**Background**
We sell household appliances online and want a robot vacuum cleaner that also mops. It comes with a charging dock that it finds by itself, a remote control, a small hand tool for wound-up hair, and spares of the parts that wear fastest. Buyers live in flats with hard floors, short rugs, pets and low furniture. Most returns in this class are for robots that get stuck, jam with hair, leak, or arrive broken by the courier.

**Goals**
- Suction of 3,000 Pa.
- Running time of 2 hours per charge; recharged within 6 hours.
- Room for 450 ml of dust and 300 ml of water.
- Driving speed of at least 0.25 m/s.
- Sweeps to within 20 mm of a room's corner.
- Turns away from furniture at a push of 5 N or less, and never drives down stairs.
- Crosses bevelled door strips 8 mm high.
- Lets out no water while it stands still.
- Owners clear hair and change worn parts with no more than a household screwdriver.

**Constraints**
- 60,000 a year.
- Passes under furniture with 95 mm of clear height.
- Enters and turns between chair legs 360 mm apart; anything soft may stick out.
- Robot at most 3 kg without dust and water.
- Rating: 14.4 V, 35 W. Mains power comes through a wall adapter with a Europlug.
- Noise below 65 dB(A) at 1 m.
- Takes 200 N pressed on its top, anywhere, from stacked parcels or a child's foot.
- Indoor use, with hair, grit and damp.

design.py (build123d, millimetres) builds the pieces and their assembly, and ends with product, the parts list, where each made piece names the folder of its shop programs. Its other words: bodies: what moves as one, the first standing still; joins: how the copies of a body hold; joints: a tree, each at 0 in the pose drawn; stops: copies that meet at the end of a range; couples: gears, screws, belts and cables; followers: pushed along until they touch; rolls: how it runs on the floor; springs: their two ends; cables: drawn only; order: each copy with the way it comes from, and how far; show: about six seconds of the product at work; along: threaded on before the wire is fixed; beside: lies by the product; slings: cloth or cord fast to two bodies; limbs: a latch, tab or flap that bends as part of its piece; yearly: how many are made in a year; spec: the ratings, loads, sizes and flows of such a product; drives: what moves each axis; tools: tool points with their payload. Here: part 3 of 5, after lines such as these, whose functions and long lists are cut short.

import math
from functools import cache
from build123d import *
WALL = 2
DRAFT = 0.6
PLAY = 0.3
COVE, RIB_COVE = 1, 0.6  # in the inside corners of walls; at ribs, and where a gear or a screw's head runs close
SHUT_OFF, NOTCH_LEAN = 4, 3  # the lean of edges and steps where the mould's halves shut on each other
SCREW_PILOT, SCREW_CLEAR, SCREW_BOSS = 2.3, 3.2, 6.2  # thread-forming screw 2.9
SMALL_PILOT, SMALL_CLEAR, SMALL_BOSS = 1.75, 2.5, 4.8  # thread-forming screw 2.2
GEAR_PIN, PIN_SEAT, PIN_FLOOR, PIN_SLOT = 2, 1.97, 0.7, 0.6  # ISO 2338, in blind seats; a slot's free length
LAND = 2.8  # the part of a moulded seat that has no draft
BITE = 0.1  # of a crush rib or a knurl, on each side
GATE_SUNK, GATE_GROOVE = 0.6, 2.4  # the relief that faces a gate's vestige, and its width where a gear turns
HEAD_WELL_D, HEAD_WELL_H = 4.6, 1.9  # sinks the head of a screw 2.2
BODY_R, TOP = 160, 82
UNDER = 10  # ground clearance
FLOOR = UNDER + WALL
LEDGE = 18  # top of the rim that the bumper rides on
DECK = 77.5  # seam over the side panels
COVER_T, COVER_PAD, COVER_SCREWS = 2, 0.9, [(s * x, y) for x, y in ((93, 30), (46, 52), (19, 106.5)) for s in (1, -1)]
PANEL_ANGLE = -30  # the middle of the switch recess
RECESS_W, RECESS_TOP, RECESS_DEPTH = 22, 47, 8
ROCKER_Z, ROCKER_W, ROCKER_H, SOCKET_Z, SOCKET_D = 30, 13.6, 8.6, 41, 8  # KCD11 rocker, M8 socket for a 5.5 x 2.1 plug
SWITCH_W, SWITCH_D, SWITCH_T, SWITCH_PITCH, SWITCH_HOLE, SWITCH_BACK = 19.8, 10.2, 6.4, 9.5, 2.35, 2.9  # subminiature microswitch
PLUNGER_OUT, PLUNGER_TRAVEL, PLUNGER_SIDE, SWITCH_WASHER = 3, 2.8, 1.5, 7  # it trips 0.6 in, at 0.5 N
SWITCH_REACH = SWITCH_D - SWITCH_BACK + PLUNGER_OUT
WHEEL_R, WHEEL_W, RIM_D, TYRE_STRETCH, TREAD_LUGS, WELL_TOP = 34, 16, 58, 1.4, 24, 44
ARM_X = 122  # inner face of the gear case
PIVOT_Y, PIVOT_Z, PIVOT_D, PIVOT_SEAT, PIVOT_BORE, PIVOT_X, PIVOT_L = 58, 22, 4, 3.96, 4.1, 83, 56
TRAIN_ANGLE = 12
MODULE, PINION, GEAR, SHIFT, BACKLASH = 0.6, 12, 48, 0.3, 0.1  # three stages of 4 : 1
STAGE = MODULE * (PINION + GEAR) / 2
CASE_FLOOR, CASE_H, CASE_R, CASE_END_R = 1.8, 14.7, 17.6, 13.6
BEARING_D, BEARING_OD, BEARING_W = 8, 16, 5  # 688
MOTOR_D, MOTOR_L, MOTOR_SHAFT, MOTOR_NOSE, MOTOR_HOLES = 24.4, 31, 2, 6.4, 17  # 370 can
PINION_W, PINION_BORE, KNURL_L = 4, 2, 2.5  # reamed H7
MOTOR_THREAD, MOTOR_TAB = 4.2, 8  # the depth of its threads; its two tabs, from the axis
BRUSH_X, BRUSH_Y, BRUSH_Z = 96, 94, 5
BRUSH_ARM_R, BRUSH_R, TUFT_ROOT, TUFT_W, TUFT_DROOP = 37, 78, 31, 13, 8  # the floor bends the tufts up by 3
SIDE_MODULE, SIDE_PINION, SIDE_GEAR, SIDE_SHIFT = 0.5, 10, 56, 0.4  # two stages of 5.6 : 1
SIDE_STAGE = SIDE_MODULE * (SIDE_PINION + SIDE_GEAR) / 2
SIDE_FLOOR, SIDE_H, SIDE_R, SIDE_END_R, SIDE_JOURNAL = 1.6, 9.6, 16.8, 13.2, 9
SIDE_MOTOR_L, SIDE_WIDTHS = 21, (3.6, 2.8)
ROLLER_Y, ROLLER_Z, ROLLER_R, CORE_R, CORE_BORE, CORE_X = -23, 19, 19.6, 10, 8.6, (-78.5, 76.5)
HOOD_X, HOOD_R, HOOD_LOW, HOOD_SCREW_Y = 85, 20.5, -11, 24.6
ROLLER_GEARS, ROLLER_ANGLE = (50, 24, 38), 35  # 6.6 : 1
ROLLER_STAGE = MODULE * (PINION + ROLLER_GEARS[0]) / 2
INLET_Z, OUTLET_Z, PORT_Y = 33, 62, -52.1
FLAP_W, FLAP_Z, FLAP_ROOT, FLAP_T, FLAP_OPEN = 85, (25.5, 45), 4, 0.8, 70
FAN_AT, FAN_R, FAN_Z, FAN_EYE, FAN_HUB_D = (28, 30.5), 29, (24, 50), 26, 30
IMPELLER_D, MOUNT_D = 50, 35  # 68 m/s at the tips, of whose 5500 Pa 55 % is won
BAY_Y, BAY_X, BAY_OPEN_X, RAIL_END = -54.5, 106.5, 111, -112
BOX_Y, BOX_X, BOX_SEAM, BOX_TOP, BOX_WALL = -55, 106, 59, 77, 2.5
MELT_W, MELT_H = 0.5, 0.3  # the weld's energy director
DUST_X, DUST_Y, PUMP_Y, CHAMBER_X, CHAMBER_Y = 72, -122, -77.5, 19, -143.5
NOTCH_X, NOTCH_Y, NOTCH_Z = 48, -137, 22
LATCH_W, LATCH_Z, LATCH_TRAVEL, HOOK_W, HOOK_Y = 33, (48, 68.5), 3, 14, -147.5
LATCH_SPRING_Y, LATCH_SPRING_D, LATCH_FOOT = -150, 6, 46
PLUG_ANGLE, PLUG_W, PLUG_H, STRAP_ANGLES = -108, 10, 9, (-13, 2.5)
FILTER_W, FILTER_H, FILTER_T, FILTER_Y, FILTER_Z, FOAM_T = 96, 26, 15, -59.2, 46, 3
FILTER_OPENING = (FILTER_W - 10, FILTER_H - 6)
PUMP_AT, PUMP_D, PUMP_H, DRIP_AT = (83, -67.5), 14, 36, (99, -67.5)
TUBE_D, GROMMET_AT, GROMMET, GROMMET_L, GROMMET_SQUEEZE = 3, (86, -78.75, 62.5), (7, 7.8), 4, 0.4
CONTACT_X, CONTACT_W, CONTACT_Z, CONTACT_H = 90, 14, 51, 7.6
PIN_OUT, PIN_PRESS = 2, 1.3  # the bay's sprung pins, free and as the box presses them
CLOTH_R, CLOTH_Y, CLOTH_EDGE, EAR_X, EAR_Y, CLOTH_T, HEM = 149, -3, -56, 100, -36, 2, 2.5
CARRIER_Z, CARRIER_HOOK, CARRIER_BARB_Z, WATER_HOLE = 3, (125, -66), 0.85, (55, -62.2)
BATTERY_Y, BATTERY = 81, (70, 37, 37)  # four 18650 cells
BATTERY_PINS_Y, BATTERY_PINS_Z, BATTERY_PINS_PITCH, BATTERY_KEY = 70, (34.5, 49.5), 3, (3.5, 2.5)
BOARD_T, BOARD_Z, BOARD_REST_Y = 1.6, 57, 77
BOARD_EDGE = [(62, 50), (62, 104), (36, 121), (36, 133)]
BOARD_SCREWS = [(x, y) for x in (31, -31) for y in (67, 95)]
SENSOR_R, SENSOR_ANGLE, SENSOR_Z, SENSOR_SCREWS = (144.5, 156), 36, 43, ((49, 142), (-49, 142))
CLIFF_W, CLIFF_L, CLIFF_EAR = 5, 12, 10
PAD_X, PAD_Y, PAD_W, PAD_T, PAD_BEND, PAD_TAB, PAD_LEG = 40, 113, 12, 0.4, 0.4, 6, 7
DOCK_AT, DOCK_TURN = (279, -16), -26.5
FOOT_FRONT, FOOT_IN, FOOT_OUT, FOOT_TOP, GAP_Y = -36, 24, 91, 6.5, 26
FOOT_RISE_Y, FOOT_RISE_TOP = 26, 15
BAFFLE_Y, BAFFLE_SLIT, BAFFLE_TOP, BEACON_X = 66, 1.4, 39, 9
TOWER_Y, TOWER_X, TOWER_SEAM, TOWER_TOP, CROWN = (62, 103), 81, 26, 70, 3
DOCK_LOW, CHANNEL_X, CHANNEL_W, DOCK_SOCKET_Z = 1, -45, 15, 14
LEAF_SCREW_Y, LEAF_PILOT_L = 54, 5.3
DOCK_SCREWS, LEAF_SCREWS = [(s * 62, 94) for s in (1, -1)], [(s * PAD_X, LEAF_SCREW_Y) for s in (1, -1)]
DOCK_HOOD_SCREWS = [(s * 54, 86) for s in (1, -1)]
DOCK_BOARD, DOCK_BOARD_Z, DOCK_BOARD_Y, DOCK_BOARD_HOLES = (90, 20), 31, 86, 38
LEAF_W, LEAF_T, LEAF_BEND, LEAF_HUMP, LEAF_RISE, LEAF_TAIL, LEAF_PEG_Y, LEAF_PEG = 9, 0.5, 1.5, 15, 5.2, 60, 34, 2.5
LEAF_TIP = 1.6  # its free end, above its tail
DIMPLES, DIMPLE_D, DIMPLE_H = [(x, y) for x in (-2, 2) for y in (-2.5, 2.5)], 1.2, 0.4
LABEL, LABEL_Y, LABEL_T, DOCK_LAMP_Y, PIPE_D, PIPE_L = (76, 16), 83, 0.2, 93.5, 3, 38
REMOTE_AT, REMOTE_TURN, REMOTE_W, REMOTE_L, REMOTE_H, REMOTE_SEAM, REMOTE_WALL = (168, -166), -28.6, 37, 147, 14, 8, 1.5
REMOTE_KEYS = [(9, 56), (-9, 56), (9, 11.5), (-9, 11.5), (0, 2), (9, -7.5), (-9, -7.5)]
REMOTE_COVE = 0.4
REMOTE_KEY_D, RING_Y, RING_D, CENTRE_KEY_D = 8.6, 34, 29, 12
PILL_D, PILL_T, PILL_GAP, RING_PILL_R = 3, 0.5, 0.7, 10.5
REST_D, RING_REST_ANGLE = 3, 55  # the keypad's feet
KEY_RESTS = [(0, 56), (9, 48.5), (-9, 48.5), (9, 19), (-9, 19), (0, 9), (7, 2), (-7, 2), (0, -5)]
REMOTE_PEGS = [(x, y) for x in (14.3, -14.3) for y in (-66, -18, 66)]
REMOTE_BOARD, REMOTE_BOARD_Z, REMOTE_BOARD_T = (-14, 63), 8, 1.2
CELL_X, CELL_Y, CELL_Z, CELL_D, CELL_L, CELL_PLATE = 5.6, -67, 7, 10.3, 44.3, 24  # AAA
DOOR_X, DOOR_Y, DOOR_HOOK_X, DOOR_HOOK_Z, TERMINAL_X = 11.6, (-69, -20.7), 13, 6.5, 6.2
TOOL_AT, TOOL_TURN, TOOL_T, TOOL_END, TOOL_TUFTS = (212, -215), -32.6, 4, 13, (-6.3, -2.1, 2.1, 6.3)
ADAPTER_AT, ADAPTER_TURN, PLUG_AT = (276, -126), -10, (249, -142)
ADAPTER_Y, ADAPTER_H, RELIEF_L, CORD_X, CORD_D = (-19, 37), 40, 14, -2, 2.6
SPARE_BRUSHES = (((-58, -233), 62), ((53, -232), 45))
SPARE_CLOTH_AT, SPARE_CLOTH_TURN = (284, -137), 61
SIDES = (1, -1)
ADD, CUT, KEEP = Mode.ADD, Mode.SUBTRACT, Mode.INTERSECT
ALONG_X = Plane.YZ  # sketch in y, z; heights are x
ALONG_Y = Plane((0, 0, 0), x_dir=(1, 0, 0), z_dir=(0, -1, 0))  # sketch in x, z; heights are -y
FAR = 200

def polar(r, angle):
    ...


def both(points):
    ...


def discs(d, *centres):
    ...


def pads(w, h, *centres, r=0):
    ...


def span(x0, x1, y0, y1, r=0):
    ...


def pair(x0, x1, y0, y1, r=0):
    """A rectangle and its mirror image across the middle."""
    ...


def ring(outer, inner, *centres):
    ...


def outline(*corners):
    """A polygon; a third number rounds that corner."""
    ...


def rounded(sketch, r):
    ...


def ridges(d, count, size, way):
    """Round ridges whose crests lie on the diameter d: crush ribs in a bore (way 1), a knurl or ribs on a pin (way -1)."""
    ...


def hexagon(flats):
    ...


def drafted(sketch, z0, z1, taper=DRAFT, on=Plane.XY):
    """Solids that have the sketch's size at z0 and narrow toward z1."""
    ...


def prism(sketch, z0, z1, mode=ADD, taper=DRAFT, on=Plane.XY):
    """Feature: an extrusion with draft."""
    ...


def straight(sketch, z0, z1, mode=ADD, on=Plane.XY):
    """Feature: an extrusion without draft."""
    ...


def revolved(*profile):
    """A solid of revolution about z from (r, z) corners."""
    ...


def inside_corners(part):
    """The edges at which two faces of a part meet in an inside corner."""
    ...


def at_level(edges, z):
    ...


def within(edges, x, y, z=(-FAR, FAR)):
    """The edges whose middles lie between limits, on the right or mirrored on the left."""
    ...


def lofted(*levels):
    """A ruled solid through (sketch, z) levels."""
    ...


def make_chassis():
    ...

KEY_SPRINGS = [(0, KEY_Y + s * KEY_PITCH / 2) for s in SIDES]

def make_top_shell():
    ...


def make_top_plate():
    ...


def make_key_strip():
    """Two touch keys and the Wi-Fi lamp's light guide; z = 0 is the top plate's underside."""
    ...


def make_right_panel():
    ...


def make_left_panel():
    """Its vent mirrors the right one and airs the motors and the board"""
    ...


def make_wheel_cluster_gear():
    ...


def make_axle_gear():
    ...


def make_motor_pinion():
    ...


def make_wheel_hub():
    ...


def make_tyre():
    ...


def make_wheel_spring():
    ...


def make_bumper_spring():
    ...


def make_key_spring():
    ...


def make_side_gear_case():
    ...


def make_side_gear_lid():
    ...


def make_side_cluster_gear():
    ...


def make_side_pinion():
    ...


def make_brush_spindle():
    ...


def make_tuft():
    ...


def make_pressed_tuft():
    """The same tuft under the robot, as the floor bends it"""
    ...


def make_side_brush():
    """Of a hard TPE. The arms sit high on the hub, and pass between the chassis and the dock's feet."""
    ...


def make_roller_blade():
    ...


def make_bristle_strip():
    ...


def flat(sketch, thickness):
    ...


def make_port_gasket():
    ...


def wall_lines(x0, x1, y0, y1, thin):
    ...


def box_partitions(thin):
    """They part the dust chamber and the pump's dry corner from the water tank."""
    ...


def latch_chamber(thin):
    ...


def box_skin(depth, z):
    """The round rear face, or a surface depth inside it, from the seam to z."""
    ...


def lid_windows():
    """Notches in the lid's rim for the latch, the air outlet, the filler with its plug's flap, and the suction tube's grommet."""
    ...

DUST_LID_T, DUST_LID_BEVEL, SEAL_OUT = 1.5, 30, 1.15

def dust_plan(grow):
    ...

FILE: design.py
def make_box_lid():
    """Drawn on the tip of the tub's ridge; the weld sinks it 0.3 onto the rim"""
    ceiling, thin = BOX_TOP - WALL, 0.3
    with BuildPart() as lid:
        add(box_skin(0, BOX_TOP))
        prism(discs(2 * (BODY_R - WALL)) & span(1.5 - BOX_X, BOX_X - 1.5, -FAR, 0), BOX_SEAM, ceiling, CUT)
        prism(span(-BAY_OPEN_X + 0.4, BAY_OPEN_X - 0.4, -FAR, BOX_Y - 0.3), BOX_SEAM, BOX_TOP, KEEP)
        prism(pair(BOX_X - 0.5, FAR, RAIL_END - 0.5, 0), BOX_TOP, BOX_SEAM, CUT)
        with BuildPart():
            prism(wall_lines(-BOX_X, BOX_X, -FAR, BOX_Y, thin - 0.1), BOX_SEAM, ceiling + 1)
            prism(wall_lines(BOX_WALL - BOX_X, BOX_X - BOX_WALL, -2 * FAR, BOX_Y - BOX_WALL, 0.1 - thin), BOX_SEAM, ceiling + 1, CUT)
            prism(box_partitions(thin) + latch_chamber(thin - 0.1), ceiling, BOX_SEAM)
            straight(pair(BOX_X - 1.5, BAY_OPEN_X - 0.5, RAIL_END, BOX_Y - 0.5), BOX_SEAM, BOX_SEAM + WALL)  # rides on the bay's rails
            add(box_skin(1, BOX_TOP), mode=KEEP)
        corners = inside_corners(lid.part)
        corners -= within(corners, (-1, CHAMBER_X + 1), (-FAR, CHAMBER_Y + 1))  # the latch slides here
        fillet(within(corners, (-1, BOX_X - 1), (-FAR, BOX_Y - 1)) + at_level(corners, BOX_SEAM + WALL), COVE)
        # a peg that keeps the pump in its seat, and ribs that locate the lid in the tub for welding
        prism(discs(3.2, (PUMP_AT[0], PUMP_AT[1] + 4.5)), ceiling, FLOOR + PUMP_H + MELT_H + 0.2)
        side, front = BOX_X - BOX_WALL + 0.55, BOX_Y - BOX_WALL + 0.55
        prism(pair(side - 2, side, -96, -94.4) + pair(side - 2, side, -84.6, -83) + pair(99, 100.6, front - 2, front), ceiling + 0.5, BOX_SEAM - 1.5)
        # lands for the filter's gasket and the dust lid's seal
        prism(pads(FILTER_W + 2, 2, (0, BOX_Y - BOX_WALL - 0.5)), BOX_SEAM, ceiling, CUT)
        prism(dust_plan(0.38), BOX_TOP, BOX_TOP - DUST_LID_T - FOAM_T - 0.2, CUT)
        prism(dust_plan(1.3), BOX_TOP, BOX_TOP - DUST_LID_T, CUT, DUST_LID_BEVEL)
        straight(span(-HOOK_W / 2 - PLAY, HOOK_W / 2 + PLAY, HOOK_Y - PLAY, CHAMBER_Y), ceiling, BOX_TOP, CUT)
        add(lid_windows(), mode=CUT)
    return lid.part


def make_dust_lid():
    """Lifts off by the bar between two finger wells to empty the box, centres on its bevelled edge and holds the filter down"""
    under, grip_y = BOX_TOP - DUST_LID_T, DUST_Y + 20
    with BuildPart() as lid:
        prism(dust_plan(1.27), BOX_TOP, under, taper=DUST_LID_BEVEL)
        straight(dust_plan(SEAL_OUT - FOAM_T) - dust_plan(SEAL_OUT - FOAM_T - 1.2), under - LAND, under)
        prism(pads(29, 21, (0, grip_y), r=4.5), under, BOX_TOP - 7.5)
        prism(pair(0.8, 13, grip_y - 9, grip_y + 9, 3), BOX_TOP, BOX_TOP - 6, CUT)
        fillet(within(at_level(inside_corners(lid.part), under), (-1, DUST_X - 2), (DUST_Y + 2.2, BOX_Y - 4.6)), RIB_COVE)  # not in the seal's seat
        prism(pair(20, 21.2, FILTER_Y - FILTER_T + 1, FILTER_Y - 2), under, FILTER_Z + FILTER_H + MELT_H + 0.2)
    return lid.part


def make_dust_lid_seal():
    """Seals round the lid and holds it by friction"""
    return flat(dust_plan(SEAL_OUT) - dust_plan(SEAL_OUT - FOAM_T), FOAM_T)


FLAP = Pos(0, BOX_Y - BOX_WALL, UNDER) * Rot(90 - DRAFT, 0, 0) * Pos(0, -UNDER)


def make_inlet_flap():
    """Glued by its top edge over the dirt inlet: suction lifts it, and it keeps the dust in when the fan stops"""
    return flat(span(-FLAP_W / 2, FLAP_W / 2, *FLAP_Z, 1), FLAP_T)


def make_filter_gasket():
    """Squeezed between the filter's frame and the box's front wall"""
    return flat(pads(FILTER_W, FILTER_H, r=1) - pads(*FILTER_OPENING, r=1), FOAM_T)


def grommet_bore():
    return drafted(discs(TUBE_D), -GROMMET_L / 2, FAR, 0)[0]


def make_tube_grommet():
    """The lid squeezes it onto the suction tube, and so shuts the tank off from the pump's corner"""
    with BuildPart() as grommet:
        straight(pads(*GROMMET, r=0.5), -GROMMET_L / 2, GROMMET_L / 2)
        for s in SIDES:
            straight(pads(GROMMET[0] + 2, GROMMET[1] + 2, r=1), s * (GROMMET_L / 2 - 1), s * GROMMET_L / 2)
        add(grommet_bore(), mode=CUT)
    return grommet.part


def make_latch():
    """Pressed down, its hook leaves the top shell."""
    back, shoulder, ceiling = -CHAMBER_Y + 0.2, BODY_R - 3.5, BOX_TOP - WALL
    body = span(PLAY - CHAMBER_X, CHAMBER_X - PLAY, LATCH_FOOT, ceiling, 1)
    face = span(-LATCH_W / 2, LATCH_W / 2, *LATCH_Z, 1.5)
    with BuildPart() as latch:
        prism(body, -HOOK_Y, shoulder, on=ALONG_Y)
        prism(body, -HOOK_Y, back, on=ALONG_Y)
        prism(face, shoulder, BODY_R + 1, on=ALONG_Y)
        straight(discs(2 * BODY_R + 0.6), 0, TOP, KEEP)
        scoop = outline((-BODY_R - 1, LATCH_Z[0] + 2.2), (-BODY_R + 6, LATCH_Z[0] + 3), (-BODY_R + 2, LATCH_Z[1] - 1.5), (-BODY_R - 1, LATCH_Z[1] - 1))
        add(drafted(scoop, -LATCH_W, LATCH_W, 0, ALONG_X)[0] & drafted(span(2.5 - LATCH_W / 2, LATCH_W / 2 - 2.5, 0, TOP), BODY_R + 1, BODY_R - 7, 3, ALONG_Y)[0], mode=CUT)
        prism(span(WALL + PLAY - CHAMBER_X, CHAMBER_X - PLAY - WALL, LATCH_FOOT + WALL, ceiling - WALL), back, BODY_R - 8, CUT, on=ALONG_Y)
        hook = outline((HOOK_Y, ceiling - 0.1), (-back, ceiling - 0.1), (-back, BOX_TOP), (HOOK_Y + 0.3, DECK + 1.5), (HOOK_Y, DECK + 1.5))  # a ramp of 30 degrees
        add(drafted(hook, -HOOK_W, HOOK_W, 0, ALONG_X)[0] & drafted(span(-HOOK_W / 2, HOOK_W / 2, 0, TOP), -HOOK_Y, back, on=ALONG_Y)[0])
    return latch.part


def make_fill_plug():
    """Lies about the body's axis, its stopper on +x."""
    z0, z1 = BOX_SEAM + 0.1, BOX_SEAM + PLUG_H - 0.1
    ends = [BODY_R * math.sin(math.radians(a)) for a in STRAP_ANGLES]
    with BuildPart() as plug:
        straight(ring(2 * BODY_R + 0.8, 2 * BODY_R - 1.6), z0, z1)
        straight(span(ends[0] + 0.6, ends[1] - 0.4, z0, z1, 3), 0, FAR, KEEP, ALONG_X)
        straight(pads(PLUG_W + 0.35, PLUG_H + 0.4, (0, BOX_SEAM + PLUG_H / 2)), BODY_R - 3.6, BODY_R - 0.7, on=ALONG_X)
        straight(pads(PLUG_W - 2.8, PLUG_H - 2.8, (0, BOX_SEAM + PLUG_H / 2), r=1), BODY_R - 3.6, BODY_R - 1.2, CUT, ALONG_X)
        straight(discs(1, (0, BOX_SEAM + PLUG_H / 2 + 1)), BODY_R - 2, BODY_R + 1, CUT, ALONG_X)  # lets air in as the tank empties
    return plug.part


def cloth_plan(inset=0.0):
    with BuildSketch() as plan:
        add(discs(2 * (CLOTH_R - inset), (0, CLOTH_Y)) & span(-FAR, FAR, -FAR, EAR_Y - inset))
        add(span(-EAR_X - inset, EAR_X + inset, CLOTH_EDGE - inset, 0), mode=CUT)
        fillet(plan.vertices().group_by(Axis.Y)[-1], 8 - inset)
        fillet(plan.vertices().filter_by(lambda v: abs(v.Y - CLOTH_EDGE + inset) < 0.01), 4 + inset)
    return plan.sketch


def make_mop_cloth():
    """Its pile is 3 mm, and is drawn as the floor presses it"""
    return flat(cloth_plan(HEM), CLOTH_T)


def make_cloth_hem():
    with BuildPart() as hem:
        straight(cloth_plan() - cloth_plan(HEM), 0, CLOTH_T + 0.4)
    return hem.part


def carrier_hook_windows():
    """The steel under each barb, whose sides lean; on the inner side it lies against the hook's stem."""
    x, y = CARRIER_HOOK
    return drafted(pair(x + 0.6, x + 3, y - 4.1, y + 4.1), CARRIER_Z, FLOOR + CARRIER_BARB_Z, SHUT_OFF)


def make_mop_carrier():
    """Clips under the box and pulls off by its ramped barbs; its gutter leads the water to the middle, and from there evenly to two holes"""
    top, (x, y), weir = CARRIER_Z + WALL, CARRIER_HOOK, DRIP_AT[1] + 2
    under_box = discs(2 * (CLOTH_R - 14), (0, CLOTH_Y)) & span(-FAR, FAR, NOTCH_Y + 4, CLOTH_EDGE - 3)
    with BuildPart() as carrier:
        straight(cloth_plan(2), CARRIER_Z, top)
        prism(rounded(under_box & span(-115, 115, -FAR, 0), WALL), top, UNDER)
        prism(rounded(discs(2 * (CLOTH_R - 15.6), (0, CLOTH_Y)) & span(-113.4, 113.4, NOTCH_Y + 5.6, DRIP_AT[1] - 6), COVE), UNDER, top, CUT)
        prism(span(-113.4, 113.4, DRIP_AT[1] - 4.4, CLOTH_EDGE - 4.6), UNDER, top, CUT)
        prism(pair(2, 114, weir, weir + 1.6) + span(-3.6, -2, DRIP_AT[1] - 5, weir + 0.6), top, UNDER)
        fillet(inside_corners(carrier.part), RIB_COVE)
        straight(discs(2, *both([WATER_HOLE])), CARRIER_Z, top + RIB_COVE, CUT)
        prism(pair(x + 0.2, x + 1.4, y - 4, y + 4), top, FLOOR)
        for s in SIDES:
            straight(outline(*((s * (x + dx), FLOOR + dz) for dx, dz in ((0.3, 0), (1.33, 0), (2, CARRIER_BARB_Z), (2, 1.1), (1.2, 2.9), (0.3, 2.9)))), -y - 3.3, -y + 3.3, on=ALONG_Y)
        add([window & drafted(pair(x + 1.4, FAR, -FAR, 0), CARRIER_Z, top, 0)[k] for k, window in enumerate(carrier_hook_windows())], mode=CUT)
    return carrier.part


def make_hook_tape():
    """Self-adhesive hook sheet under the whole carrier: it holds and presses the cloth right up to its hem"""
    return flat(cloth_plan(HEM + 0.5) - discs(3, *both([WATER_HOLE])), CARRIER_Z - CLOTH_T)


# ---------------------------------------------------------------- boards and contacts
def bare_board(plan, holes, thickness=BOARD_T, hole=SMALL_CLEAR):
    return flat(plan - discs(hole, *holes), thickness)


MAIN_OUTLINE = BOARD_EDGE + [(-x, y) for x, y in BOARD_EDGE[::-1]]
SENSOR_OUTLINE = [polar(r, 90 + way * SENSOR_ANGLE * k / 6) for r, way in zip(SENSOR_R, (-1, 1)) for k in range(-6, 7)]
DOCK_OUTLINE = [(sx * DOCK_BOARD[0] / 2, DOCK_BOARD_Y + sy * DOCK_BOARD[1] / 2) for sx, sy in ((1, -1), (1, 1), (-1, 1), (-1, -1))]
DOCK_BOARD_SCREWS = both([(DOCK_BOARD_HOLES, DOCK_BOARD_Y)])
REMOTE_INSIDE = REMOTE_W / 2 - REMOTE_WALL - 0.6
REMOTE_OUTLINE = [(REMOTE_INSIDE, REMOTE_BOARD[0]), (REMOTE_INSIDE, REMOTE_BOARD[1]), (-REMOTE_INSIDE, REMOTE_BOARD[1]), (-REMOTE_INSIDE, REMOTE_BOARD[0])]
REMOTE_POSTS, REMOTE_POST_HOLE = [(0, -7), (0, 52)], 2.2
REMOTE_PRESSES = [*REMOTE_KEYS, (0, RING_Y), *((x, RING_Y + y) for x, y in (polar(RING_PILL_R, a) for a in (0, 90, 180)))]
RING_RESTS = [(x, RING_Y + y) for x, y in both([polar(RING_PILL_R, s * RING_REST_ANGLE) for s in SIDES])]


def make_main_board():
    return bare_board(outline(*MAIN_OUTLINE), BOARD_SCREWS)


def make_sensor_board():
    return bare_board(outline(*SENSOR_OUTLINE), SENSOR_SCREWS)


def make_dock_board():
    return bare_board(outline(*DOCK_OUTLINE), DOCK_BOARD_SCREWS)

def make_remote_board():
    return bare_board(outline(*REMOTE_OUTLINE), REMOTE_POSTS, REMOTE_BOARD_T, REMOTE_POST_HOLE)


def folded(corners, t, radius, width):
    """A strip of thickness t along a line of square bends with that inner radius; it lies in x and z."""
    with BuildPart() as strip:
        with BuildSketch(Plane.XZ):
            with BuildLine():
                FilletPolyline(*corners, radius=radius + t / 2)
            trace(line_width=t)
        extrude(amount=width / 2, both=True)
    return strip.part


def make_charging_pad():
    """z = 0 is the face of its boss; the two legs stand up through the chassis, and are twisted there"""
    x, z = PAD_W / 2 + 0.1, -PAD_T / 2
    with BuildPart() as pad:
        add(folded([(-x, PAD_LEG), (-x, z), (x, z), (x, PAD_LEG)], PAD_T, PAD_BEND, PAD_TAB))
        straight(pads(PAD_W - 2, PAD_W, r=1), -PAD_T, 0)
    return pad.part


def make_battery_pad():
    return flat(pads(50, 25, r=2), 2)


def make_felt_washer():
    return flat(ring(15, SIDE_JOURNAL - 0.2), 2)


# ---------------------------------------------------------------- dock
def foot_plan(side, inset, rear_inset):
    corners = (FOOT_IN + inset / 2, FOOT_FRONT + inset, 13 - inset / 2), (FOOT_OUT - inset, FOOT_FRONT + inset, 17 - inset / 2), (TOWER_X - 6 - rear_inset, TOWER_Y[0] + 20), (FOOT_IN + inset / 2, TOWER_Y[0] + 20)
    return outline(*((side * c[0], *c[1:]) for c in corners))


def tower_plan(inset):
    front, rear, x = TOWER_Y[0] + inset, TOWER_Y[1] - inset, TOWER_X - inset
    plan = outline((x - 2, front, 23 - inset), (x, rear, 1), (-x, rear, 1), (2 - x, front, 23 - inset))
    return plan - pads(CHANNEL_W + 2 * inset, 2 * (3 + inset), (CHANNEL_X, TOWER_Y[1]), r=1) if inset < 5 else plan


def foot_rise(depth):
    """The feet sweep up toward the tower and blend into its wall."""
    start, wall, top = (FOOT_RISE_Y, FOOT_TOP - depth), TOWER_Y[0] + depth, FOOT_RISE_TOP - depth
    with BuildPart() as rise:
        with BuildSketch(ALONG_X):
            with BuildLine():
                sweep = TangentArc(start, (wall - 2.5, top - 1), tangent=(1, 0.05))
                blend = TangentArc(sweep @ 1, (wall + 0.5, top + 2.5), tangent=sweep % 1)
                Polyline(blend @ 1, (wall + 20, top + 2.5), (wall + 20, 0), (FOOT_RISE_Y, 0), start)
            make_face()
        extrude(amount=FOOT_OUT, both=True)
    return rise.part


def dock_body(depth):
    """The base's outside, or the room depth inside it."""
    low, toe, top = DOCK_LOW, DOCK_LOW + 2.2, FOOT_TOP - depth
    with BuildPart() as body:
        prism(tower_plan(depth), low, TOWER_SEAM - depth)
        for s in SIDES:
            straight(foot_plan(s, 2 * depth, 2 * depth), low, toe)
            add(lofted((foot_plan(s, 2 * depth, 2 * depth), toe), (foot_plan(s, 8 + depth, 15 + depth), top)))
            add((lofted((foot_plan(s, 8 + 2 * depth, 15 + depth), top), (foot_plan(s, 14 + 2 * depth, 24 + depth), top + 14)) & foot_rise(depth)).solid())
        with BuildSketch(ALONG_X):
            with BuildLine():
                cove = RadiusArc((TOWER_Y[0] + 1 + depth, 21 - depth), (GAP_Y + 14 + depth, toe + 1.8 - depth * 0.9), 25 + depth)
                Polyline(cove @ 1, (GAP_Y + 2 * depth, toe), (GAP_Y + 2 * depth, low), (TOWER_Y[0] + 6, low), (TOWER_Y[0] + 6, 21 - depth), cove @ 0)
            make_face()
        extrude(amount=FOOT_IN + 6 - depth, both=True)
    return body.part


def dock_socket_bore():
    return drafted(discs(SOCKET_D + 0.2, (CHANNEL_X, DOCK_SOCKET_Z)), -FAR, 6 - TOWER_Y[1], 0, ALONG_Y)[0]


LEAF_Z = FOOT_TOP - WALL  # top of the contacts' tails


def make_dock_base():
    contacts = both([(PAD_X, 1.5)])
    with BuildPart() as base:
        add(dock_body(0))
        add(dock_body(WALL), mode=CUT)
        fillet(at_level(inside_corners(base.part), TOWER_SEAM - WALL), RIB_COVE)
        # bezels and windows of the contacts
        straight(pads(16, 29, *contacts, r=3), FOOT_TOP, FOOT_TOP + 0.6)
        straight(pads(13, 26, *contacts, r=2), FOOT_TOP - 0.6, FOOT_TOP + 0.6, CUT)
        straight(pads(LEAF_W + 1.4, LEAF_HUMP + 2.4, *both([(PAD_X, 0)]), r=0.6), LEAF_Z - 1, FOOT_TOP, CUT)
        straight(pads(LEAF_W + 1.4, LEAF_HUMP, *both([(PAD_X, LEAF_T + LEAF_BEND)]), r=0.6), LEAF_Z - 1, LEAF_Z + PLAY, CUT)  # room for the leaf's bend
        # lip for the hood, bosses, holes for leads
        straight(tower_plan(WALL + 0.35) - tower_plan(WALL + 1.6), TOWER_SEAM, TOWER_SEAM + 2.5)
        prism(discs(SMALL_BOSS + 0.4, *DOCK_SCREWS), TOWER_SEAM - WALL, DOCK_LOW + WALL + COVER_PAD)
        prism(discs(SMALL_BOSS, *DOCK_BOARD_SCREWS), TOWER_SEAM, DOCK_BOARD_Z)
        prism(discs(SMALL_PILOT, *DOCK_SCREWS), DOCK_LOW + WALL, DOCK_LOW + 14, CUT)
        prism(discs(SMALL_PILOT, *DOCK_BOARD_SCREWS), DOCK_BOARD_Z, TOWER_SEAM - WALL, CUT)
        # bosses for the screws that clamp the contacts' tails
        with BuildPart():
            prism(discs(SMALL_BOSS + 0.4, *LEAF_SCREWS), FOOT_RISE_TOP, LEAF_Z)
            add(dock_body(1), mode=KEEP)
        prism(discs(SMALL_PILOT, *LEAF_SCREWS), LEAF_Z, LEAF_Z + LEAF_PILOT_L, CUT)
        straight(discs(7, *both([(PAD_X, LEAF_PEG_Y)])), LEAF_Z, FOOT_TOP - 0.3)
        straight(discs(LEAF_PEG + 0.04, *both([(PAD_X, LEAF_PEG_Y)])), LEAF_Z - 1.3, LEAF_Z)
        straight(pads(10, 6, *both([(26, TOWER_Y[0] + 9)]), r=2) + discs(SMALL_CLEAR, *DOCK_HOOD_SCREWS), TOWER_SEAM - WALL, TOWER_SEAM, CUT)
        add(dock_socket_bore(), mode=CUT)
        # a slit narrows the middle beam, and two masks cut each side beam off straight ahead of its emitter
        slit = BAFFLE_SLIT / 2
        prism(pair(slit, slit + 1.6, BAFFLE_Y, DOCK_OUTLINE[0][1] - 0.5) + pair(slit, BEACON_X, BAFFLE_Y, BAFFLE_Y + 1.6), TOWER_SEAM, BAFFLE_TOP)
    return base.part


def make_dock_hood():
    """Black, but clear to infrared."""
    with BuildPart() as hood:
        prism(tower_plan(0.25), TOWER_SEAM, TOWER_TOP)
        add(lofted((crown_plan(6), TOWER_TOP), (crown_plan(9), TOWER_TOP + CROWN)))
        prism(tower_plan(0.25 + WALL), TOWER_SEAM, TOWER_TOP - WALL, CUT)
        add(lofted((crown_plan(7, WALL + 0.8), TOWER_TOP - WALL), (crown_plan(10, WALL + 0.8), TOWER_TOP + CROWN - WALL)), mode=CUT)
        prism(discs(SMALL_BOSS + 0.6, *DOCK_HOOD_SCREWS), TOWER_TOP + CROWN - WALL, TOWER_SEAM)
        corners = inside_corners(hood.part)
        fillet(corners - at_level(corners, TOWER_TOP), RIB_COVE)
        straight(discs(PIPE_D + 0.1, (0, DOCK_LAMP_Y)), TOWER_TOP - WALL, TOWER_TOP + CROWN, CUT)
        straight(discs(PIPE_D + 0.9, (0, DOCK_LAMP_Y)), TOWER_TOP + CROWN - 0.5, TOWER_TOP + CROWN, CUT)
        prism(discs(SMALL_PILOT, *DOCK_HOOD_SCREWS), TOWER_SEAM, TOWER_SEAM + 9, CUT)
    return hood.part


def crown_plan(inset, wall=0.0):
    front, rear, x = TOWER_Y[0] + inset, TOWER_Y[1] - 3.9 - wall - inset / 10, TOWER_X - inset
    return outline((x - 2, front, 21 - inset), (x - 0.5, rear), (0.5 - x, rear), (2 - x, front, 21 - inset))


def make_dock_plate():
    """Closes the base from below. Its front screws clamp the contacts' tails, which bend over the rings ahead of them"""
    gap = WALL + 0.25
    plan = tower_plan(gap) + foot_plan(1, 2 * gap, 2 * gap) + foot_plan(-1, 2 * gap, 2 * gap) + span(-FOOT_IN - 4, FOOT_IN + 4, GAP_Y + 2 * gap, TOWER_Y[0] + 6)
    pegs = both([(PAD_X, LEAF_PEG_Y)])
    with BuildPart() as plate:
        straight(plan & span(-FAR, FAR, -FAR, TOWER_Y[1] - WALL - GATE_SUNK), DOCK_LOW, DOCK_LOW + WALL)  # the gated rear edge stands back
        straight(ring(7, LEAF_PEG + 0.6, *pegs), DOCK_LOW + WALL, LEAF_Z - LEAF_T)
        straight(pads(LEAF_W + 2, LEAF_HUMP + 10, *both([(PAD_X, 3)]), r=1), DOCK_LOW + WALL - 0.8, DOCK_LOW + WALL, CUT)  # room for the contacts' stroke
        straight(discs(HEAD_WELL_D + 2.2, *DOCK_SCREWS), DOCK_LOW + WALL, DOCK_LOW + WALL + COVER_PAD)
        straight(discs(HEAD_WELL_D + 2.2, *LEAF_SCREWS), DOCK_LOW + WALL, LEAF_Z - LEAF_T)
        straight(discs(SMALL_CLEAR, *DOCK_SCREWS, *LEAF_SCREWS), DOCK_LOW, LEAF_Z, CUT)
        straight(discs(HEAD_WELL_D, *DOCK_SCREWS, *LEAF_SCREWS), DOCK_LOW, DOCK_LOW + HEAD_WELL_H, CUT)
    return plate.part


def make_dock_contact():
    """A leaf with a dimpled hump; x runs to its tail, whose underside is z = 0."""
    t, half, top = LEAF_T, LEAF_HUMP / 2, LEAF_RISE + LEAF_T / 2
    dimple = lambda z: revolved((0, z), (DIMPLE_D / 2 + DIMPLE_H, z), (DIMPLE_D / 2, z + DIMPLE_H), (0, z + DIMPLE_H))
    with BuildPart() as contact:
        add(folded([(LEAF_TAIL, t / 2), (half, t / 2), (half, top), (-half, top), (-half, LEAF_TIP)], t, LEAF_BEND, LEAF_W))
        add([Pos(y, x) * dimple(LEAF_RISE + t) for x, y in DIMPLES])
        add([Pos(y, x) * dimple(LEAF_RISE) for x, y in DIMPLES], mode=CUT)
        straight(discs(LEAF_PEG, (LEAF_PEG_Y, 0)), 0, t, CUT)
        straight(discs(SCREW_CLEAR, (LEAF_SCREW_Y, 0)), 0, t, CUT)  # wide, so that the screw doesn't touch it
    return contact.part


def make_light_pipe():
    """Leads the lamp's light from the board to the hood's top"""
    with BuildPart() as pipe:
        straight(discs(PIPE_D), -PIPE_L, 0)
        chamfer(pipe.edges().filter_by(GeomType.CIRCLE).sort_by(Axis.Z)[0], 0.2)
        straight(discs(PIPE_D + 0.8), -0.5, 0)
        straight(ridges(PIPE_D + 0.1 + 2 * BITE, 6, 0.5, -1), -WALL, -0.5)
    return pipe.part


def make_dock_label():
    return flat(pads(*LABEL, r=2), LABEL_T)


# ---------------------------------------------------------------- remote and cleaning tool
def remote_plan(inset):
    return pads(REMOTE_W - 2 * inset, REMOTE_L - 2 * inset, r=max(2 - inset, 0.4))


def make_remote_face():
    ceiling = REMOTE_H - REMOTE_WALL
    with BuildPart() as face:
        prism(remote_plan(0), REMOTE_SEAM, REMOTE_H)
        fillet(face.edges().group_by(Axis.Z)[-1], 0.8)
        prism(remote_plan(REMOTE_WALL), REMOTE_SEAM, ceiling, CUT)
        fillet(inside_corners(face.part), REMOTE_COVE)
        prism(discs(3.2, *REMOTE_PEGS), ceiling, REMOTE_SEAM)
        straight(discs(1.9, *REMOTE_PEGS), REMOTE_SEAM - LAND + 0.2, REMOTE_SEAM)
        straight(discs(REMOTE_KEY_D + 0.6, *REMOTE_KEYS) + discs(RING_D + 0.6, (0, RING_Y)), ceiling, REMOTE_H, CUT)
    return face.part


def beam_notch():
    return drafted(pads(5.5, 4, (0, REMOTE_L / 2 - 1)), REMOTE_SEAM, REMOTE_SEAM - 3)


def make_remote_back():
    """Two AAA cells go in through its door"""
    with BuildPart() as back:
        prism(remote_plan(0), REMOTE_SEAM, 0)
        fillet(back.edges().group_by(Axis.Z)[0], 1.9)
        prism(remote_plan(REMOTE_WALL), REMOTE_SEAM, REMOTE_WALL, CUT)
        fillet(inside_corners(back.part), REMOTE_COVE)
        prism(discs(4, *REMOTE_PEGS) + discs(4, *REMOTE_POSTS), REMOTE_WALL, REMOTE_SEAM)
        straight(discs(2.06, *REMOTE_PEGS), REMOTE_SEAM - LAND, REMOTE_SEAM, CUT)
        straight(discs(2, *REMOTE_POSTS), REMOTE_SEAM, REMOTE_SEAM + REMOTE_BOARD_T)
        # slots for the plate that bridges the cells' rear ends, and for a terminal at each front end
        for y, s, inner in ((CELL_Y - 1, -1, -1), (CELL_Y + CELL_L + 1, 1, 2 * TERMINAL_X - CELL_PLATE / 2)):
            plan = span(-CELL_PLATE / 2, CELL_PLATE / 2, y, y + s * 1.3) + pair(CELL_PLATE / 2 - 1, CELL_PLATE / 2 + 1.2, y - s * 1.5, y + s * 1.3)
            prism(plan + pads(2.4, 1.8, (0, y)) if inner > 0 else plan, REMOTE_WALL, REMOTE_SEAM)
            straight(pair(inner + 0.02, CELL_PLATE / 2 - 0.02, y - s * 0.02, y - s * 0.38), CELL_Z - 2, REMOTE_SEAM, CUT)
        # the door lies against the slots' walls, and its hooks catch over two ribs
        prism(pads(1.3, 10, *both([(DOOR_HOOK_X + 0.65, DOOR_MID)])), REMOTE_WALL, DOOR_HOOK_Z)
        straight(door_plan(0) + discs(5, (0, DOOR_Y[0] + 1)), 0, REMOTE_WALL, CUT)
        add(beam_notch(), mode=CUT)
    return back.part


DOOR_MID = sum(DOOR_Y) / 2


def door_plan(inset):
    return span(inset - DOOR_X, DOOR_X - inset, DOOR_Y[0] + inset, DOOR_Y[1] - inset, 1) + pads(2 * (DOOR_HOOK_X - inset), 10 - 2 * inset, (0, DOOR_MID))


def door_barb_room():
    return drafted(pads(1, 5, *both([(DOOR_HOOK_X + 0.2, DOOR_MID)])), DOOR_HOOK_Z + 0.6, -1, -NOTCH_LEAN)


def make_remote_door():
    """Cradles the cells; a fingernail at its rear edge pulls the ramped hooks free"""
    x, z = DOOR_HOOK_X - 0.2, DOOR_HOOK_Z
    with BuildPart() as door:
        straight(door_plan(0.2), 0, REMOTE_WALL)
        straight(pads(2 * DOOR_X - 1.4, 1.2, (0, CELL_Y + 8), (0, CELL_Y + CELL_L - 8)), REMOTE_WALL, REMOTE_WALL + LAND)
        straight(discs(CELL_D + 0.2, *both([(CELL_X, CELL_Z)])), -CELL_Y, -CELL_Y - CELL_L, CUT, ALONG_Y)
        stem = (-0.1, z + 2.2), (-1.1, z + 2.2), (-1.2, REMOTE_WALL), (0, REMOTE_WALL)
        for s in SIDES:
            for corners, wide in ((stem, 6), ((*stem, (0.05, z - 0.2), (0.65, z + 0.6), (0.65, z + 0.8)), 5)):
                add(drafted(outline(*((s * (x + dx), high) for dx, high in corners)), -DOOR_MID - 4, -DOOR_MID + 4, 0, ALONG_Y)[0] & drafted(pads(8, wide, (s * x, DOOR_MID)), REMOTE_WALL, z + 3)[0])
    return door.part


PILLS = [Pos(*at, REMOTE_BOARD_Z + REMOTE_BOARD_T + PILL_GAP) for at in REMOTE_PRESSES]


def make_remote_keypad():
    ceiling, board = REMOTE_H - REMOTE_WALL, REMOTE_BOARD_Z + REMOTE_BOARD_T
    mat = ceiling - 1
    plan = lambda inset: span(inset - REMOTE_INSIDE, REMOTE_INSIDE - inset, REMOTE_BOARD[0] + inset, REMOTE_BOARD[1] - inset, 1)
    with BuildPart() as keypad:
        straight(discs(REMOTE_KEY_D, *REMOTE_KEYS) + discs(CENTRE_KEY_D, (0, RING_Y)) + ring(RING_D, CENTRE_KEY_D + 2.2, (0, RING_Y)), ceiling, REMOTE_H + 1)
        fillet(keypad.edges().group_by(Axis.Z)[-1], 0.5)
        straight(plan(0), mat, ceiling)
        straight(plan(0) - plan(1.2), board, mat)
        straight(discs(REST_D, *KEY_RESTS, *RING_RESTS), board, mat)  # feet on the board between the keys, so that each key sinks alone
        straight(discs(PILL_D + 1.6, *REMOTE_PRESSES), board + PILL_GAP + 0.2, mat)  # stubs round the carbon pills
        add([place * make_pill() for place in PILLS], mode=CUT)
    return keypad.part


def make_tool_handle():
    with BuildPart() as handle:
        with BuildSketch() as plan:
            with BuildLine():
                Polyline((-9.5, 17), (-9.5, -TOOL_END), (9.5, -TOOL_END), (9.5, 23.5), (2, 26), (-1, 20.5), (-3, 22.5))
                ThreePointArc((-3, 22.5), (2.5, 28.5), (9, 31.8))
                Line((9, 31.8), (9, 33))
                ThreePointArc((9, 33), (-3.5, 28.5), (-9.5, 17))
            make_face()
        add(drafted(plan.sketch, TOOL_T / 2, 0, 0) + drafted(plan.sketch, TOOL_T / 2, TOOL_T, 0))
        panel = outline((-8, -7), (8, -7), (8, 22.5), (2.6, 24), (0.8, 20), (0.8, -1.5), (-8, 3))
        straight(panel, TOOL_T - 1, TOOL_T, CUT)
        straight(panel, 0, 1, CUT)
        straight(discs(4.4, (-4.3, 7), (-4.3, 13)) + discs(1.6, (-4.6, 19)) + pads(2.2, 5, (3, 9.5), (6.4, 9.5)), 0, TOOL_T, CUT)
        add([*tool_sockets(), make_tool_blade()], mode=CUT)
    return handle.part


def tool_sockets():
    return drafted(discs(2.2, *[(x, TOOL_T / 2) for x in TOOL_TUFTS]), TOOL_END, 8.5, 0, ALONG_Y)


# ---------------------------------------------------------------- bought parts
def screw(d, length, head_d, head_h, tip):
    with BuildPart() as part:
        add(revolved((0, -length), (d / 2 - tip[0], -length), (d / 2, tip[1] - length), (d / 2, 0), (head_d / 2, 0), (head_d / 2, head_h * 0.55), (head_d * 0.32, head_h), (0, head_h)))
        straight(pads(head_d / 2, d / 5) + pads(d / 5, head_d / 2), head_h * 0.4, head_h, CUT)
    return part.part


def make_tapping_screw(d, length):
    return screw(d, length, 1.9 * d, 0.83 * d, (0.4 * d, 0.8 * d))


def make_motor_screw():
    return screw(2.5, 5, 5, 2.1, (0.3, 0.3))


def make_switch_screw():
    with BuildPart() as part:
        add(make_tapping_screw(2.2, 6.5))
        straight(discs(SWITCH_WASHER), 0, 0.6)
    return part.part


def make_dowel(d, length):
    with BuildPart() as dowel:
        straight(discs(d), 0, length)
        chamfer(dowel.edges().filter_by(GeomType.CIRCLE), d / 10)
    return dowel.part


def make_pivot_shaft():
    """The knurl grips the outer cradle. The head stands 2 clear of it, for a forked lever to draw the shaft out again."""
    with BuildPart() as shaft:
        straight(discs(PIVOT_D), 0, PIVOT_L)
        chamfer(shaft.edges().group_by(Axis.Z)[0], 0.6)
        straight(ridges(PIVOT_SEAT + 2 * BITE, 12, 0.5, -1), PIVOT_L - 7.5, PIVOT_L - 2.5)
        straight(discs(PIVOT_D + 2.5), PIVOT_L, PIVOT_L + 1.5)
    return shaft.part


def make_bearing_ring(inner, outer, width):
    return flat(ring(outer, inner), width)


def make_motor_can(length, encoder=False):
    """The front face is z = 0; an encoder's Hall board lies on the tail."""
    with BuildPart() as can:
        straight(discs(MOTOR_D), -length, 0)
        chamfer(can.edges().filter_by(GeomType.CIRCLE), 0.6)
        straight(discs(MOTOR_NOSE), 0, 1.5)
        if encoder:
            straight(discs(MOTOR_D - 1), -length - 1.2, -length)
            straight(pads(3.5, 10, (9.3, 0)), -length - 5, -length - 1.2)
        else:
            straight(pads(2, 0.5, (0, MOTOR_TAB), (0, -MOTOR_TAB)), -length - 2.5, -length)
        straight(discs(MOTOR_SHAFT + 0.06), -length - 2, 2, CUT)
        straight(discs(2.5, (0, MOTOR_HOLES / 2), (0, -MOTOR_HOLES / 2)), -MOTOR_THREAD, 0, CUT)
    return can.part


def make_motor_rotor(back, front, encoder=False):
    """A short land centres the pinion and a straight knurl grips it; it is pressed on with the shaft's tail on an anvil."""
    with BuildPart() as rotor:
        straight(discs(MOTOR_SHAFT - 0.01), -back, front)
        straight(ridges(MOTOR_SHAFT + 0.06, 6, 0.3, -1), front - 1 - KNURL_L, front - 1)
        straight(discs(MOTOR_SHAFT + 0.011), front - 1.8, front - 1)
        if encoder:
            straight(discs(13), -back, 2.5 - back)
    return rotor.part


def make_fan_housing():
    """z = 0 is the volute's underside; the outlet blows toward +x."""
    high = FAN_Z[1] - FAN_Z[0]
    with BuildPart() as fan:
        straight(discs(2 * FAN_R) + span(0, FAN_R + 8, -FAN_R + 1, -8), 0, high)
        straight(discs(2 * FAN_R - 3) + span(0, FAR, -FAN_R + 2.5, -9.5), 1.5, high - 1.5, CUT)
        straight(discs(FAN_EYE), high - 2, high, CUT)
        straight(discs(FAN_HUB_D), -10, 0)
        straight(discs(3.06), -8, 2, CUT)
    return fan.part


def make_fan_impeller():
    with BuildPart() as impeller:
        straight(discs(3), -8, 2)
        straight(discs(IMPELLER_D), 1.7, 3.5)
        straight(discs(11), 3.5, 12)
        straight(ring(IMPELLER_D, FAN_EYE), 22, 23.5)
        with BuildSketch() as vanes:
            with PolarLocations(18.3, 9):
                Rectangle(15, 1, rotation=40)
        straight(vanes.sketch, 3.5, 22)
    return impeller.part


def make_switch_body():
    """Lies on its side; the origin is between its holes, and the plunger points along +y."""
    with BuildPart() as body:
        straight(span(-SWITCH_W / 2, SWITCH_W / 2, -SWITCH_BACK, SWITCH_D - SWITCH_BACK, 0.5), 0, SWITCH_T)
        straight(pair(7.5, 8, -SWITCH_BACK - 3, -SWITCH_BACK), 2, SWITCH_T - 2)
        straight(discs(SWITCH_HOLE, *both([(SWITCH_PITCH / 2, 0)])), 0, SWITCH_T, CUT)
        straight(span(-1.25, 1.25, SWITCH_REACH - 5.1 - PLUNGER_TRAVEL, SWITCH_REACH), PLUNGER_SIDE - 0.05, SWITCH_T - PLUNGER_SIDE + 0.05, CUT)
    return body.part


def make_switch_plunger():
    with BuildPart() as plunger:
        straight(span(-1.2, 1.2, SWITCH_REACH - 5, SWITCH_REACH, 0.6), PLUNGER_SIDE, SWITCH_T - PLUNGER_SIDE)
    return plunger.part


def make_cliff_sensor():
    """z = 0 is the top of its boss."""
    with BuildPart() as sensor:
        straight(pads(CLIFF_W, CLIFF_L), -7.5, 4)
        straight(span(-CLIFF_W / 2, CLIFF_W / 2, -CLIFF_EAR - 2.5, 0, 1), 0, 1.5)
        straight(discs(3, (0, 3), (0, -3)), -8, -6.5, CUT)
        straight(discs(SMALL_CLEAR, (0, -CLIFF_EAR)), 0, 1.5, CUT)
    return sensor.part


def make_battery():
    with BuildPart() as pack:
        straight(pads(BATTERY[1], BATTERY[2], (0, BATTERY[2] / 2), r=9), -BATTERY[0] / 2, BATTERY[0] / 2, on=ALONG_X)
        straight(pads(*(2 * size for size in BATTERY_KEY), (-BATTERY[0] / 2, BATTERY[1] / 2)), 0, BATTERY[2], CUT)  # the key's notch, in the end cap
    return pack.part


def make_battery_contacts():
    """Holds three leaves, which meet the pads on the pack's end at x = 0; the flange bears on the pocket's wall."""
    high = BATTERY_PINS_Z[1] - BATTERY_PINS_Z[0]
    with BuildPart() as block:
        straight(span(-5, -1.5, -4.75, 4.75) + span(-1.55, -0.7, -6, 6), 0, high)
        straight(pads(2.2, 2.4, *[(0, k * BATTERY_PINS_PITCH) for k in (-1, 0, 1)]), 1, high - 1, CUT)
    return block.part


def make_battery_leaf():
    """The pack rides up its ramp and presses its crest back by 1.5; it is drawn 0.3 into the pack"""
    back = [(-1.1, 1), (-1.1, 3), (0, 10), (-0.8, 13)]
    with BuildPart() as leaf:
        straight(outline(*back, *((x + 0.3, z) for x, z in back[::-1])), -1.1, 1.1, on=ALONG_Y)
    return leaf.part


def make_rocker_body():
    """The panel's face is z = 0."""
    with BuildPart() as body:
        straight(pads(15, 10.5), 0, 1.5)
        straight(pads(ROCKER_W - 0.1, ROCKER_H - 0.1), -10, 0)
        straight(pair(3, 3.6, -1.8, 1.8), -14, -10)
        for s in SIDES:
            straight(outline((s * 6.7, -WALL - 0.05), (s * 7.2, -WALL - 0.05), (s * 6.7, -6)), -2, 2, on=ALONG_Y)
        straight(outline((-5.5, 1.5), (5.5, 1.5), (5.5, 4.5), (0, 2.6), (-5.5, 2)), -3.6, 3.6, on=ALONG_Y)
    return body.part


def make_dc_socket():
    with BuildPart() as socket:
        straight(discs(10), 0, 2)
        straight(discs(SOCKET_D), -8, 0)
        straight(discs(6.5), -13, -8)
        straight(ring(5.7, 2), -7, 2, CUT)
    return socket.part


def make_socket_nut():
    return flat(hexagon(10) - discs(SOCKET_D), 2)


CONTACT_POLES = both([(3, CONTACT_H / 2)])


def make_bay_contacts():
    """A two-pole block for a notch in a wall; its pins come out toward -y."""
    with BuildPart() as block:
        straight(span(-CONTACT_W / 2, CONTACT_W / 2, 0, 4), 0, CONTACT_H)
        straight(pads(9.1, 2.1, (0, CONTACT_H / 2)), -0.7, -1.3 - PIN_OUT, CUT, ALONG_Y)
        straight(discs(2.1, *CONTACT_POLES), 0, -0.7, CUT, ALONG_Y)
    return block.part


def make_bay_pins():
    with BuildPart() as pins:
        straight(discs(2, *CONTACT_POLES), -0.7, PIN_OUT, on=ALONG_Y)
        straight(pads(9, 2, (0, CONTACT_H / 2)), -0.7, -1.3, on=ALONG_Y)
    return pins.part


def make_box_contacts():
    return flat(span(-CONTACT_W / 2, CONTACT_W / 2, -3, 0), CONTACT_H)


def make_filter():
    """Pleats in a frame, whose back takes the prefilter; the air passes along z."""
    deep = FILTER_T - FOAM_T
    with BuildPart() as element:
        straight(pads(FILTER_W, FILTER_H) - pads(*FILTER_OPENING), 0, FILTER_T)
        for s in SIDES:
            with BuildSketch() as pleats:
                with GridLocations(6, 0, 14, 1), Locations((s * 1.5, deep / 2)):
                    Rectangle(0.5, deep - 1.5, rotation=s * 9)
            straight(pleats.sketch, 1.5 - FILTER_H / 2, FILTER_H / 2 - 1.5, on=ALONG_Y)
    return element.part


def make_prefilter():
    return flat(pads(FILTER_OPENING[0] + 1, FILTER_OPENING[1] + 1, r=1), FOAM_T)


def make_pump():
    with BuildPart() as pump:
        straight(discs(PUMP_D), 0, PUMP_H)
        straight(discs(2.4, (3, 0), (-3, 0)), PUMP_H, PUMP_H + 4)
    return pump.part


def make_pill():
    return flat(discs(PILL_D), PILL_T)


def make_dock_foot():
    return flat(discs(10), DOCK_LOW)


def make_cell():
    with BuildPart() as cell:
        straight(discs(CELL_D), 0, CELL_L - 1.2)
        straight(discs(3.7), CELL_L - 1.2, CELL_L)
    return cell.part


def make_cell_contact(width, *buttons):
    """For AAA cells (IEC R03); the sprung buttons are drawn as the cells press them"""
    with BuildPart() as contact:
        straight(pads(width, 4) + pads(width - 3, 8), 0, 0.4)
        straight(discs(5, *buttons), 0.4, 1)
    return contact.part


def make_tool_tuft():
    with BuildPart() as tuft:
        add(revolved((0, 0), (1.12, 0), (1.12, 5), (1.9, 21), (0, 21)))
    return tuft.part


def make_tool_blade():
    """Moulded into the throat of the handle's hook, where no finger reaches its ground edge."""
    edge = Pos(-0.3, 24.05, TOOL_T / 2) * Rot(0, 0, 130)
    with BuildPart() as blade:
        straight(outline((0, 0), (0.9, -0.2), (4.6, -0.2), (4.6, 0.2), (0.9, 0.2)), -3.4, 3.4, on=Plane(edge * ALONG_X.location))
    return blade.part


def make_adapter():
    """Lies on its side, Europlug (EN 50075) toward +x."""
    (near, far), high, pin_y = ADAPTER_Y, ADAPTER_H, 24
    pins, ribs = [(pin_y, high / 2 + s * 9.5) for s in SIDES], range(-9, 20, 4)
    with BuildPart() as adapter:
        straight(outline((-17, near, 7), (11, near, 3), (11, far, 4), (-15, far, 14)), 0, high)
        fillet(adapter.edges().filter_by(Plane.XY), 2.5)
        straight(pads(12, 1.2, *[(-8, y) for y in ribs]) + pads(3, 1.2, *[(8, y) for y in ribs]), high - 0.6, high, CUT)
        straight(pads(0.5, 70, (5, 8)), high - 0.5, high, CUT)
        straight(outline(*((pin_y + y, high / 2 + z) for y, z in ((-6.8, -13.5), (0, -17.5), (6.8, -13.5), (6.8, 13.5), (0, 17.5), (-6.8, 13.5)))), 11, 28, on=ALONG_X)
        straight(discs(3.6, *pins), 28, 38, on=ALONG_X)
        straight(discs(4, *pins), 38, 46, on=ALONG_X)
        straight(discs(5, (CORD_X, high / 2)), -near, RELIEF_L - near, on=ALONG_Y)
        for k in range(4):
            straight(discs(9 - k * 0.6, (CORD_X, high / 2)), 3.5 * k - near, 3.5 * k + 2.4 - near, on=ALONG_Y)
    return adapter.part


def make_barrel_plug():
    """5.5 x 2.1; z runs from the cord to the tip."""
    with BuildPart() as plug:
        straight(discs(5), 0, 12)
        for k in range(4):
            straight(discs(6.4 + 0.6 * k), 3 * k, 3 * k + 2)
        straight(discs(9), 12, 30)
        straight(ring(5.5, 2.1), 30, 39.5)
    return plug.part


# ---------------------------------------------------------------- places
FLIP = Rot(180, 0, 0)
HANDS = (("right", 1), ("left", -1))
DOCK = Pos(*DOCK_AT) * Rot(0, 0, DOCK_TURN)
REMOTE = Pos(*REMOTE_AT) * Rot(0, 0, REMOTE_TURN)
TOOL = Pos(*TOOL_AT) * Rot(0, 0, TOOL_TURN)
ADAPTER = Pos(*ADAPTER_AT) * Rot(0, 0, ADAPTER_TURN)
ROLLER = Pos(0, ROLLER_Y, ROLLER_Z)
BRUSHES = [Pos(s * BRUSH_X, BRUSH_Y, BRUSH_Z) * Rot(0, 0, 90) for s in SIDES] + [Pos(*at, TUFT_DROOP) * Rot(0, 0, turn) for at, turn in SPARE_BRUSHES]
CLOTHS = [Pos(0, 0, 0), Pos(*SPARE_CLOTH_AT) * Rot(0, 0, SPARE_CLOTH_TURN)]
FILTER_MID = FILTER_Z + FILTER_H / 2


def facing(at, way, x_dir=None):
    return Plane(at, x_dir=x_dir or ((0, 1, 0) if way[0] else (1, 0, 0)), z_dir=way).location


def arm(side):
    return facing((side * ARM_X, 0, WHEEL_R), (side, 0, 0))


def train(side, stage=0, z=0.0):
    return arm(side) * Rot(0, 0, side * TRAIN_ANGLE) * Pos(stage * STAGE, 0, z)


def side_drive(side, stage=0, z=0.0):
    return Pos(side * BRUSH_X, BRUSH_Y, LEDGE + z) * Rot(0, 0, 90 + side * 90) * Pos(stage * SIDE_STAGE, 0)


def hood_end(side):
    return facing((side * HOOD_X, ROLLER_Y, ROLLER_Z), (side, 0, 0))


def roller_drive(stage=0, z=0.0):
    return hood_end(-1) * Rot(0, 0, -ROLLER_ANGLE) * Pos(stage * ROLLER_STAGE, 0, z)


def roller_at(x, turn=0):
    return facing((x, ROLLER_Y, ROLLER_Z), (1, 0, 0)) * Rot(0, 0, ROLLER_ANGLE + turn)


def in_recess(z, depth=0.0):
    return Rot(0, 0, PANEL_ANGLE) * facing((BODY_R - RECESS_DEPTH - depth, 0, z), (1, 0, 0))


def meshed(*counts):
    """The turn of each following gear in a straight train, from the teeth of each meshing pair."""
    turns = [0]
    for driver, follower in zip(counts[::2], counts[1::2]):
        turns.append(180 + 180 / follower - turns[-1] * driver / follower)
    return [Rot(0, 0, t) for t in turns[1:]]


def motor_screws(face, depth):
    return [face * Pos(0, s * MOTOR_HOLES / 2, depth) for s in SIDES]


WHEEL_MESH = meshed(GEAR, PINION, GEAR, PINION, GEAR, PINION)
SIDE_MESH = meshed(SIDE_GEAR, SIDE_PINION, SIDE_GEAR, SIDE_PINION)
ROLLER_MESH = meshed(ROLLER_GEARS[2], ROLLER_GEARS[1], ROLLER_GEARS[0], PINION)
WHEEL_MOTORS = [train(s, 3) for s in SIDES]
SIDE_MOTORS = [side_drive(s, 2, SIDE_H + SIDE_FLOOR) * FLIP for s in SIDES]
PORT = facing((0, PORT_Y, INLET_Z), (0, -1, 0))
BATTERY_CONTACTS = Pos(-BATTERY[0] / 2, BATTERY_PINS_Y, BATTERY_PINS_Z[0])
DOCK_SOCKET = DOCK * facing((CHANNEL_X, TOWER_Y[1] - 3.1, DOCK_SOCKET_Z), (0, 1, 0))

if __name__ == "__main__":
    long_screw, small_screw, small_long_screw, motor_screw = make_tapping_screw(2.9, 9.5), make_tapping_screw(2.2, 6.5), make_tapping_screw(2.2, 9.5), make_motor_screw()
    cluster, pinion_12, axle_gear, side_cluster, side_pinion, spindle = make_wheel_cluster_gear(), make_motor_pinion(), make_axle_gear(), make_side_cluster_gear(), make_side_pinion(), make_brush_spindle()
    hub, tyre, brush, tuft, side_case, side_lid, felt = make_wheel_hub(), make_tyre(), make_side_brush(), make_tuft(), make_side_gear_case(), make_side_gear_lid(), make_felt_washer()
    outer_688, inner_688 = make_bearing_ring(11, BEARING_OD, BEARING_W), make_bearing_ring(BEARING_D, 10.6, BEARING_W)

    long_pin, short_pin, pivot_pin = make_dowel(GEAR_PIN, 16), make_dowel(GEAR_PIN, 12), make_pivot_shaft()
    wheel_can, wheel_rotor, switch_screw = make_motor_can(MOTOR_L, True), make_motor_rotor(MOTOR_L + 4.5, CASE_H - 0.2, True), make_switch_screw()
    side_can, side_rotor = make_motor_can(SIDE_MOTOR_L), make_motor_rotor(SIDE_MOTOR_L, 6.3)
    switch, plunger, cliff, pad, socket, nut = make_switch_body(), make_switch_plunger(), make_cliff_sensor(), make_charging_pad(), make_dc_socket(), make_socket_nut()
    wheel_spring, bumper_spring, key_spring, gasket, blade, bristle_strip = make_wheel_spring(), make_bumper_spring(), make_key_spring(), make_port_gasket(), make_roller_blade(), make_bristle_strip()
    cloth, hem, leaf, foot, cell, terminal, tool_tuft = make_mop_cloth(), make_cloth_hem(), make_dock_contact(), make_dock_foot(), make_cell(), make_cell_contact(CELL_PLATE - 2 * TERMINAL_X), make_tool_tuft()
    pressed_tuft, battery_leaf, pill = make_pressed_tuft(), make_battery_leaf(), make_pill()
    assembly = Compound(children=[
        Pos() * make_chassis(),  # Chassis-1
        Pos() * make_top_shell(),  # Top shell-1
        Pos(0, 0, DECK + WALL) * make_top_plate(),  # Top plate-1
        Pos(0, 0, DECK + WALL) * make_key_strip(),  # Key strip-1
        *[Pos(*at, BOARD_Z + BOARD_T) * key_spring for at in KEY_SPRINGS],  # Key spring
        Rot(0, 0, PANEL_ANGLE) * make_right_panel(),  # Right panel-1
        Rot(0, 0, -PANEL_ANGLE) * make_left_panel(),  # Left panel-1
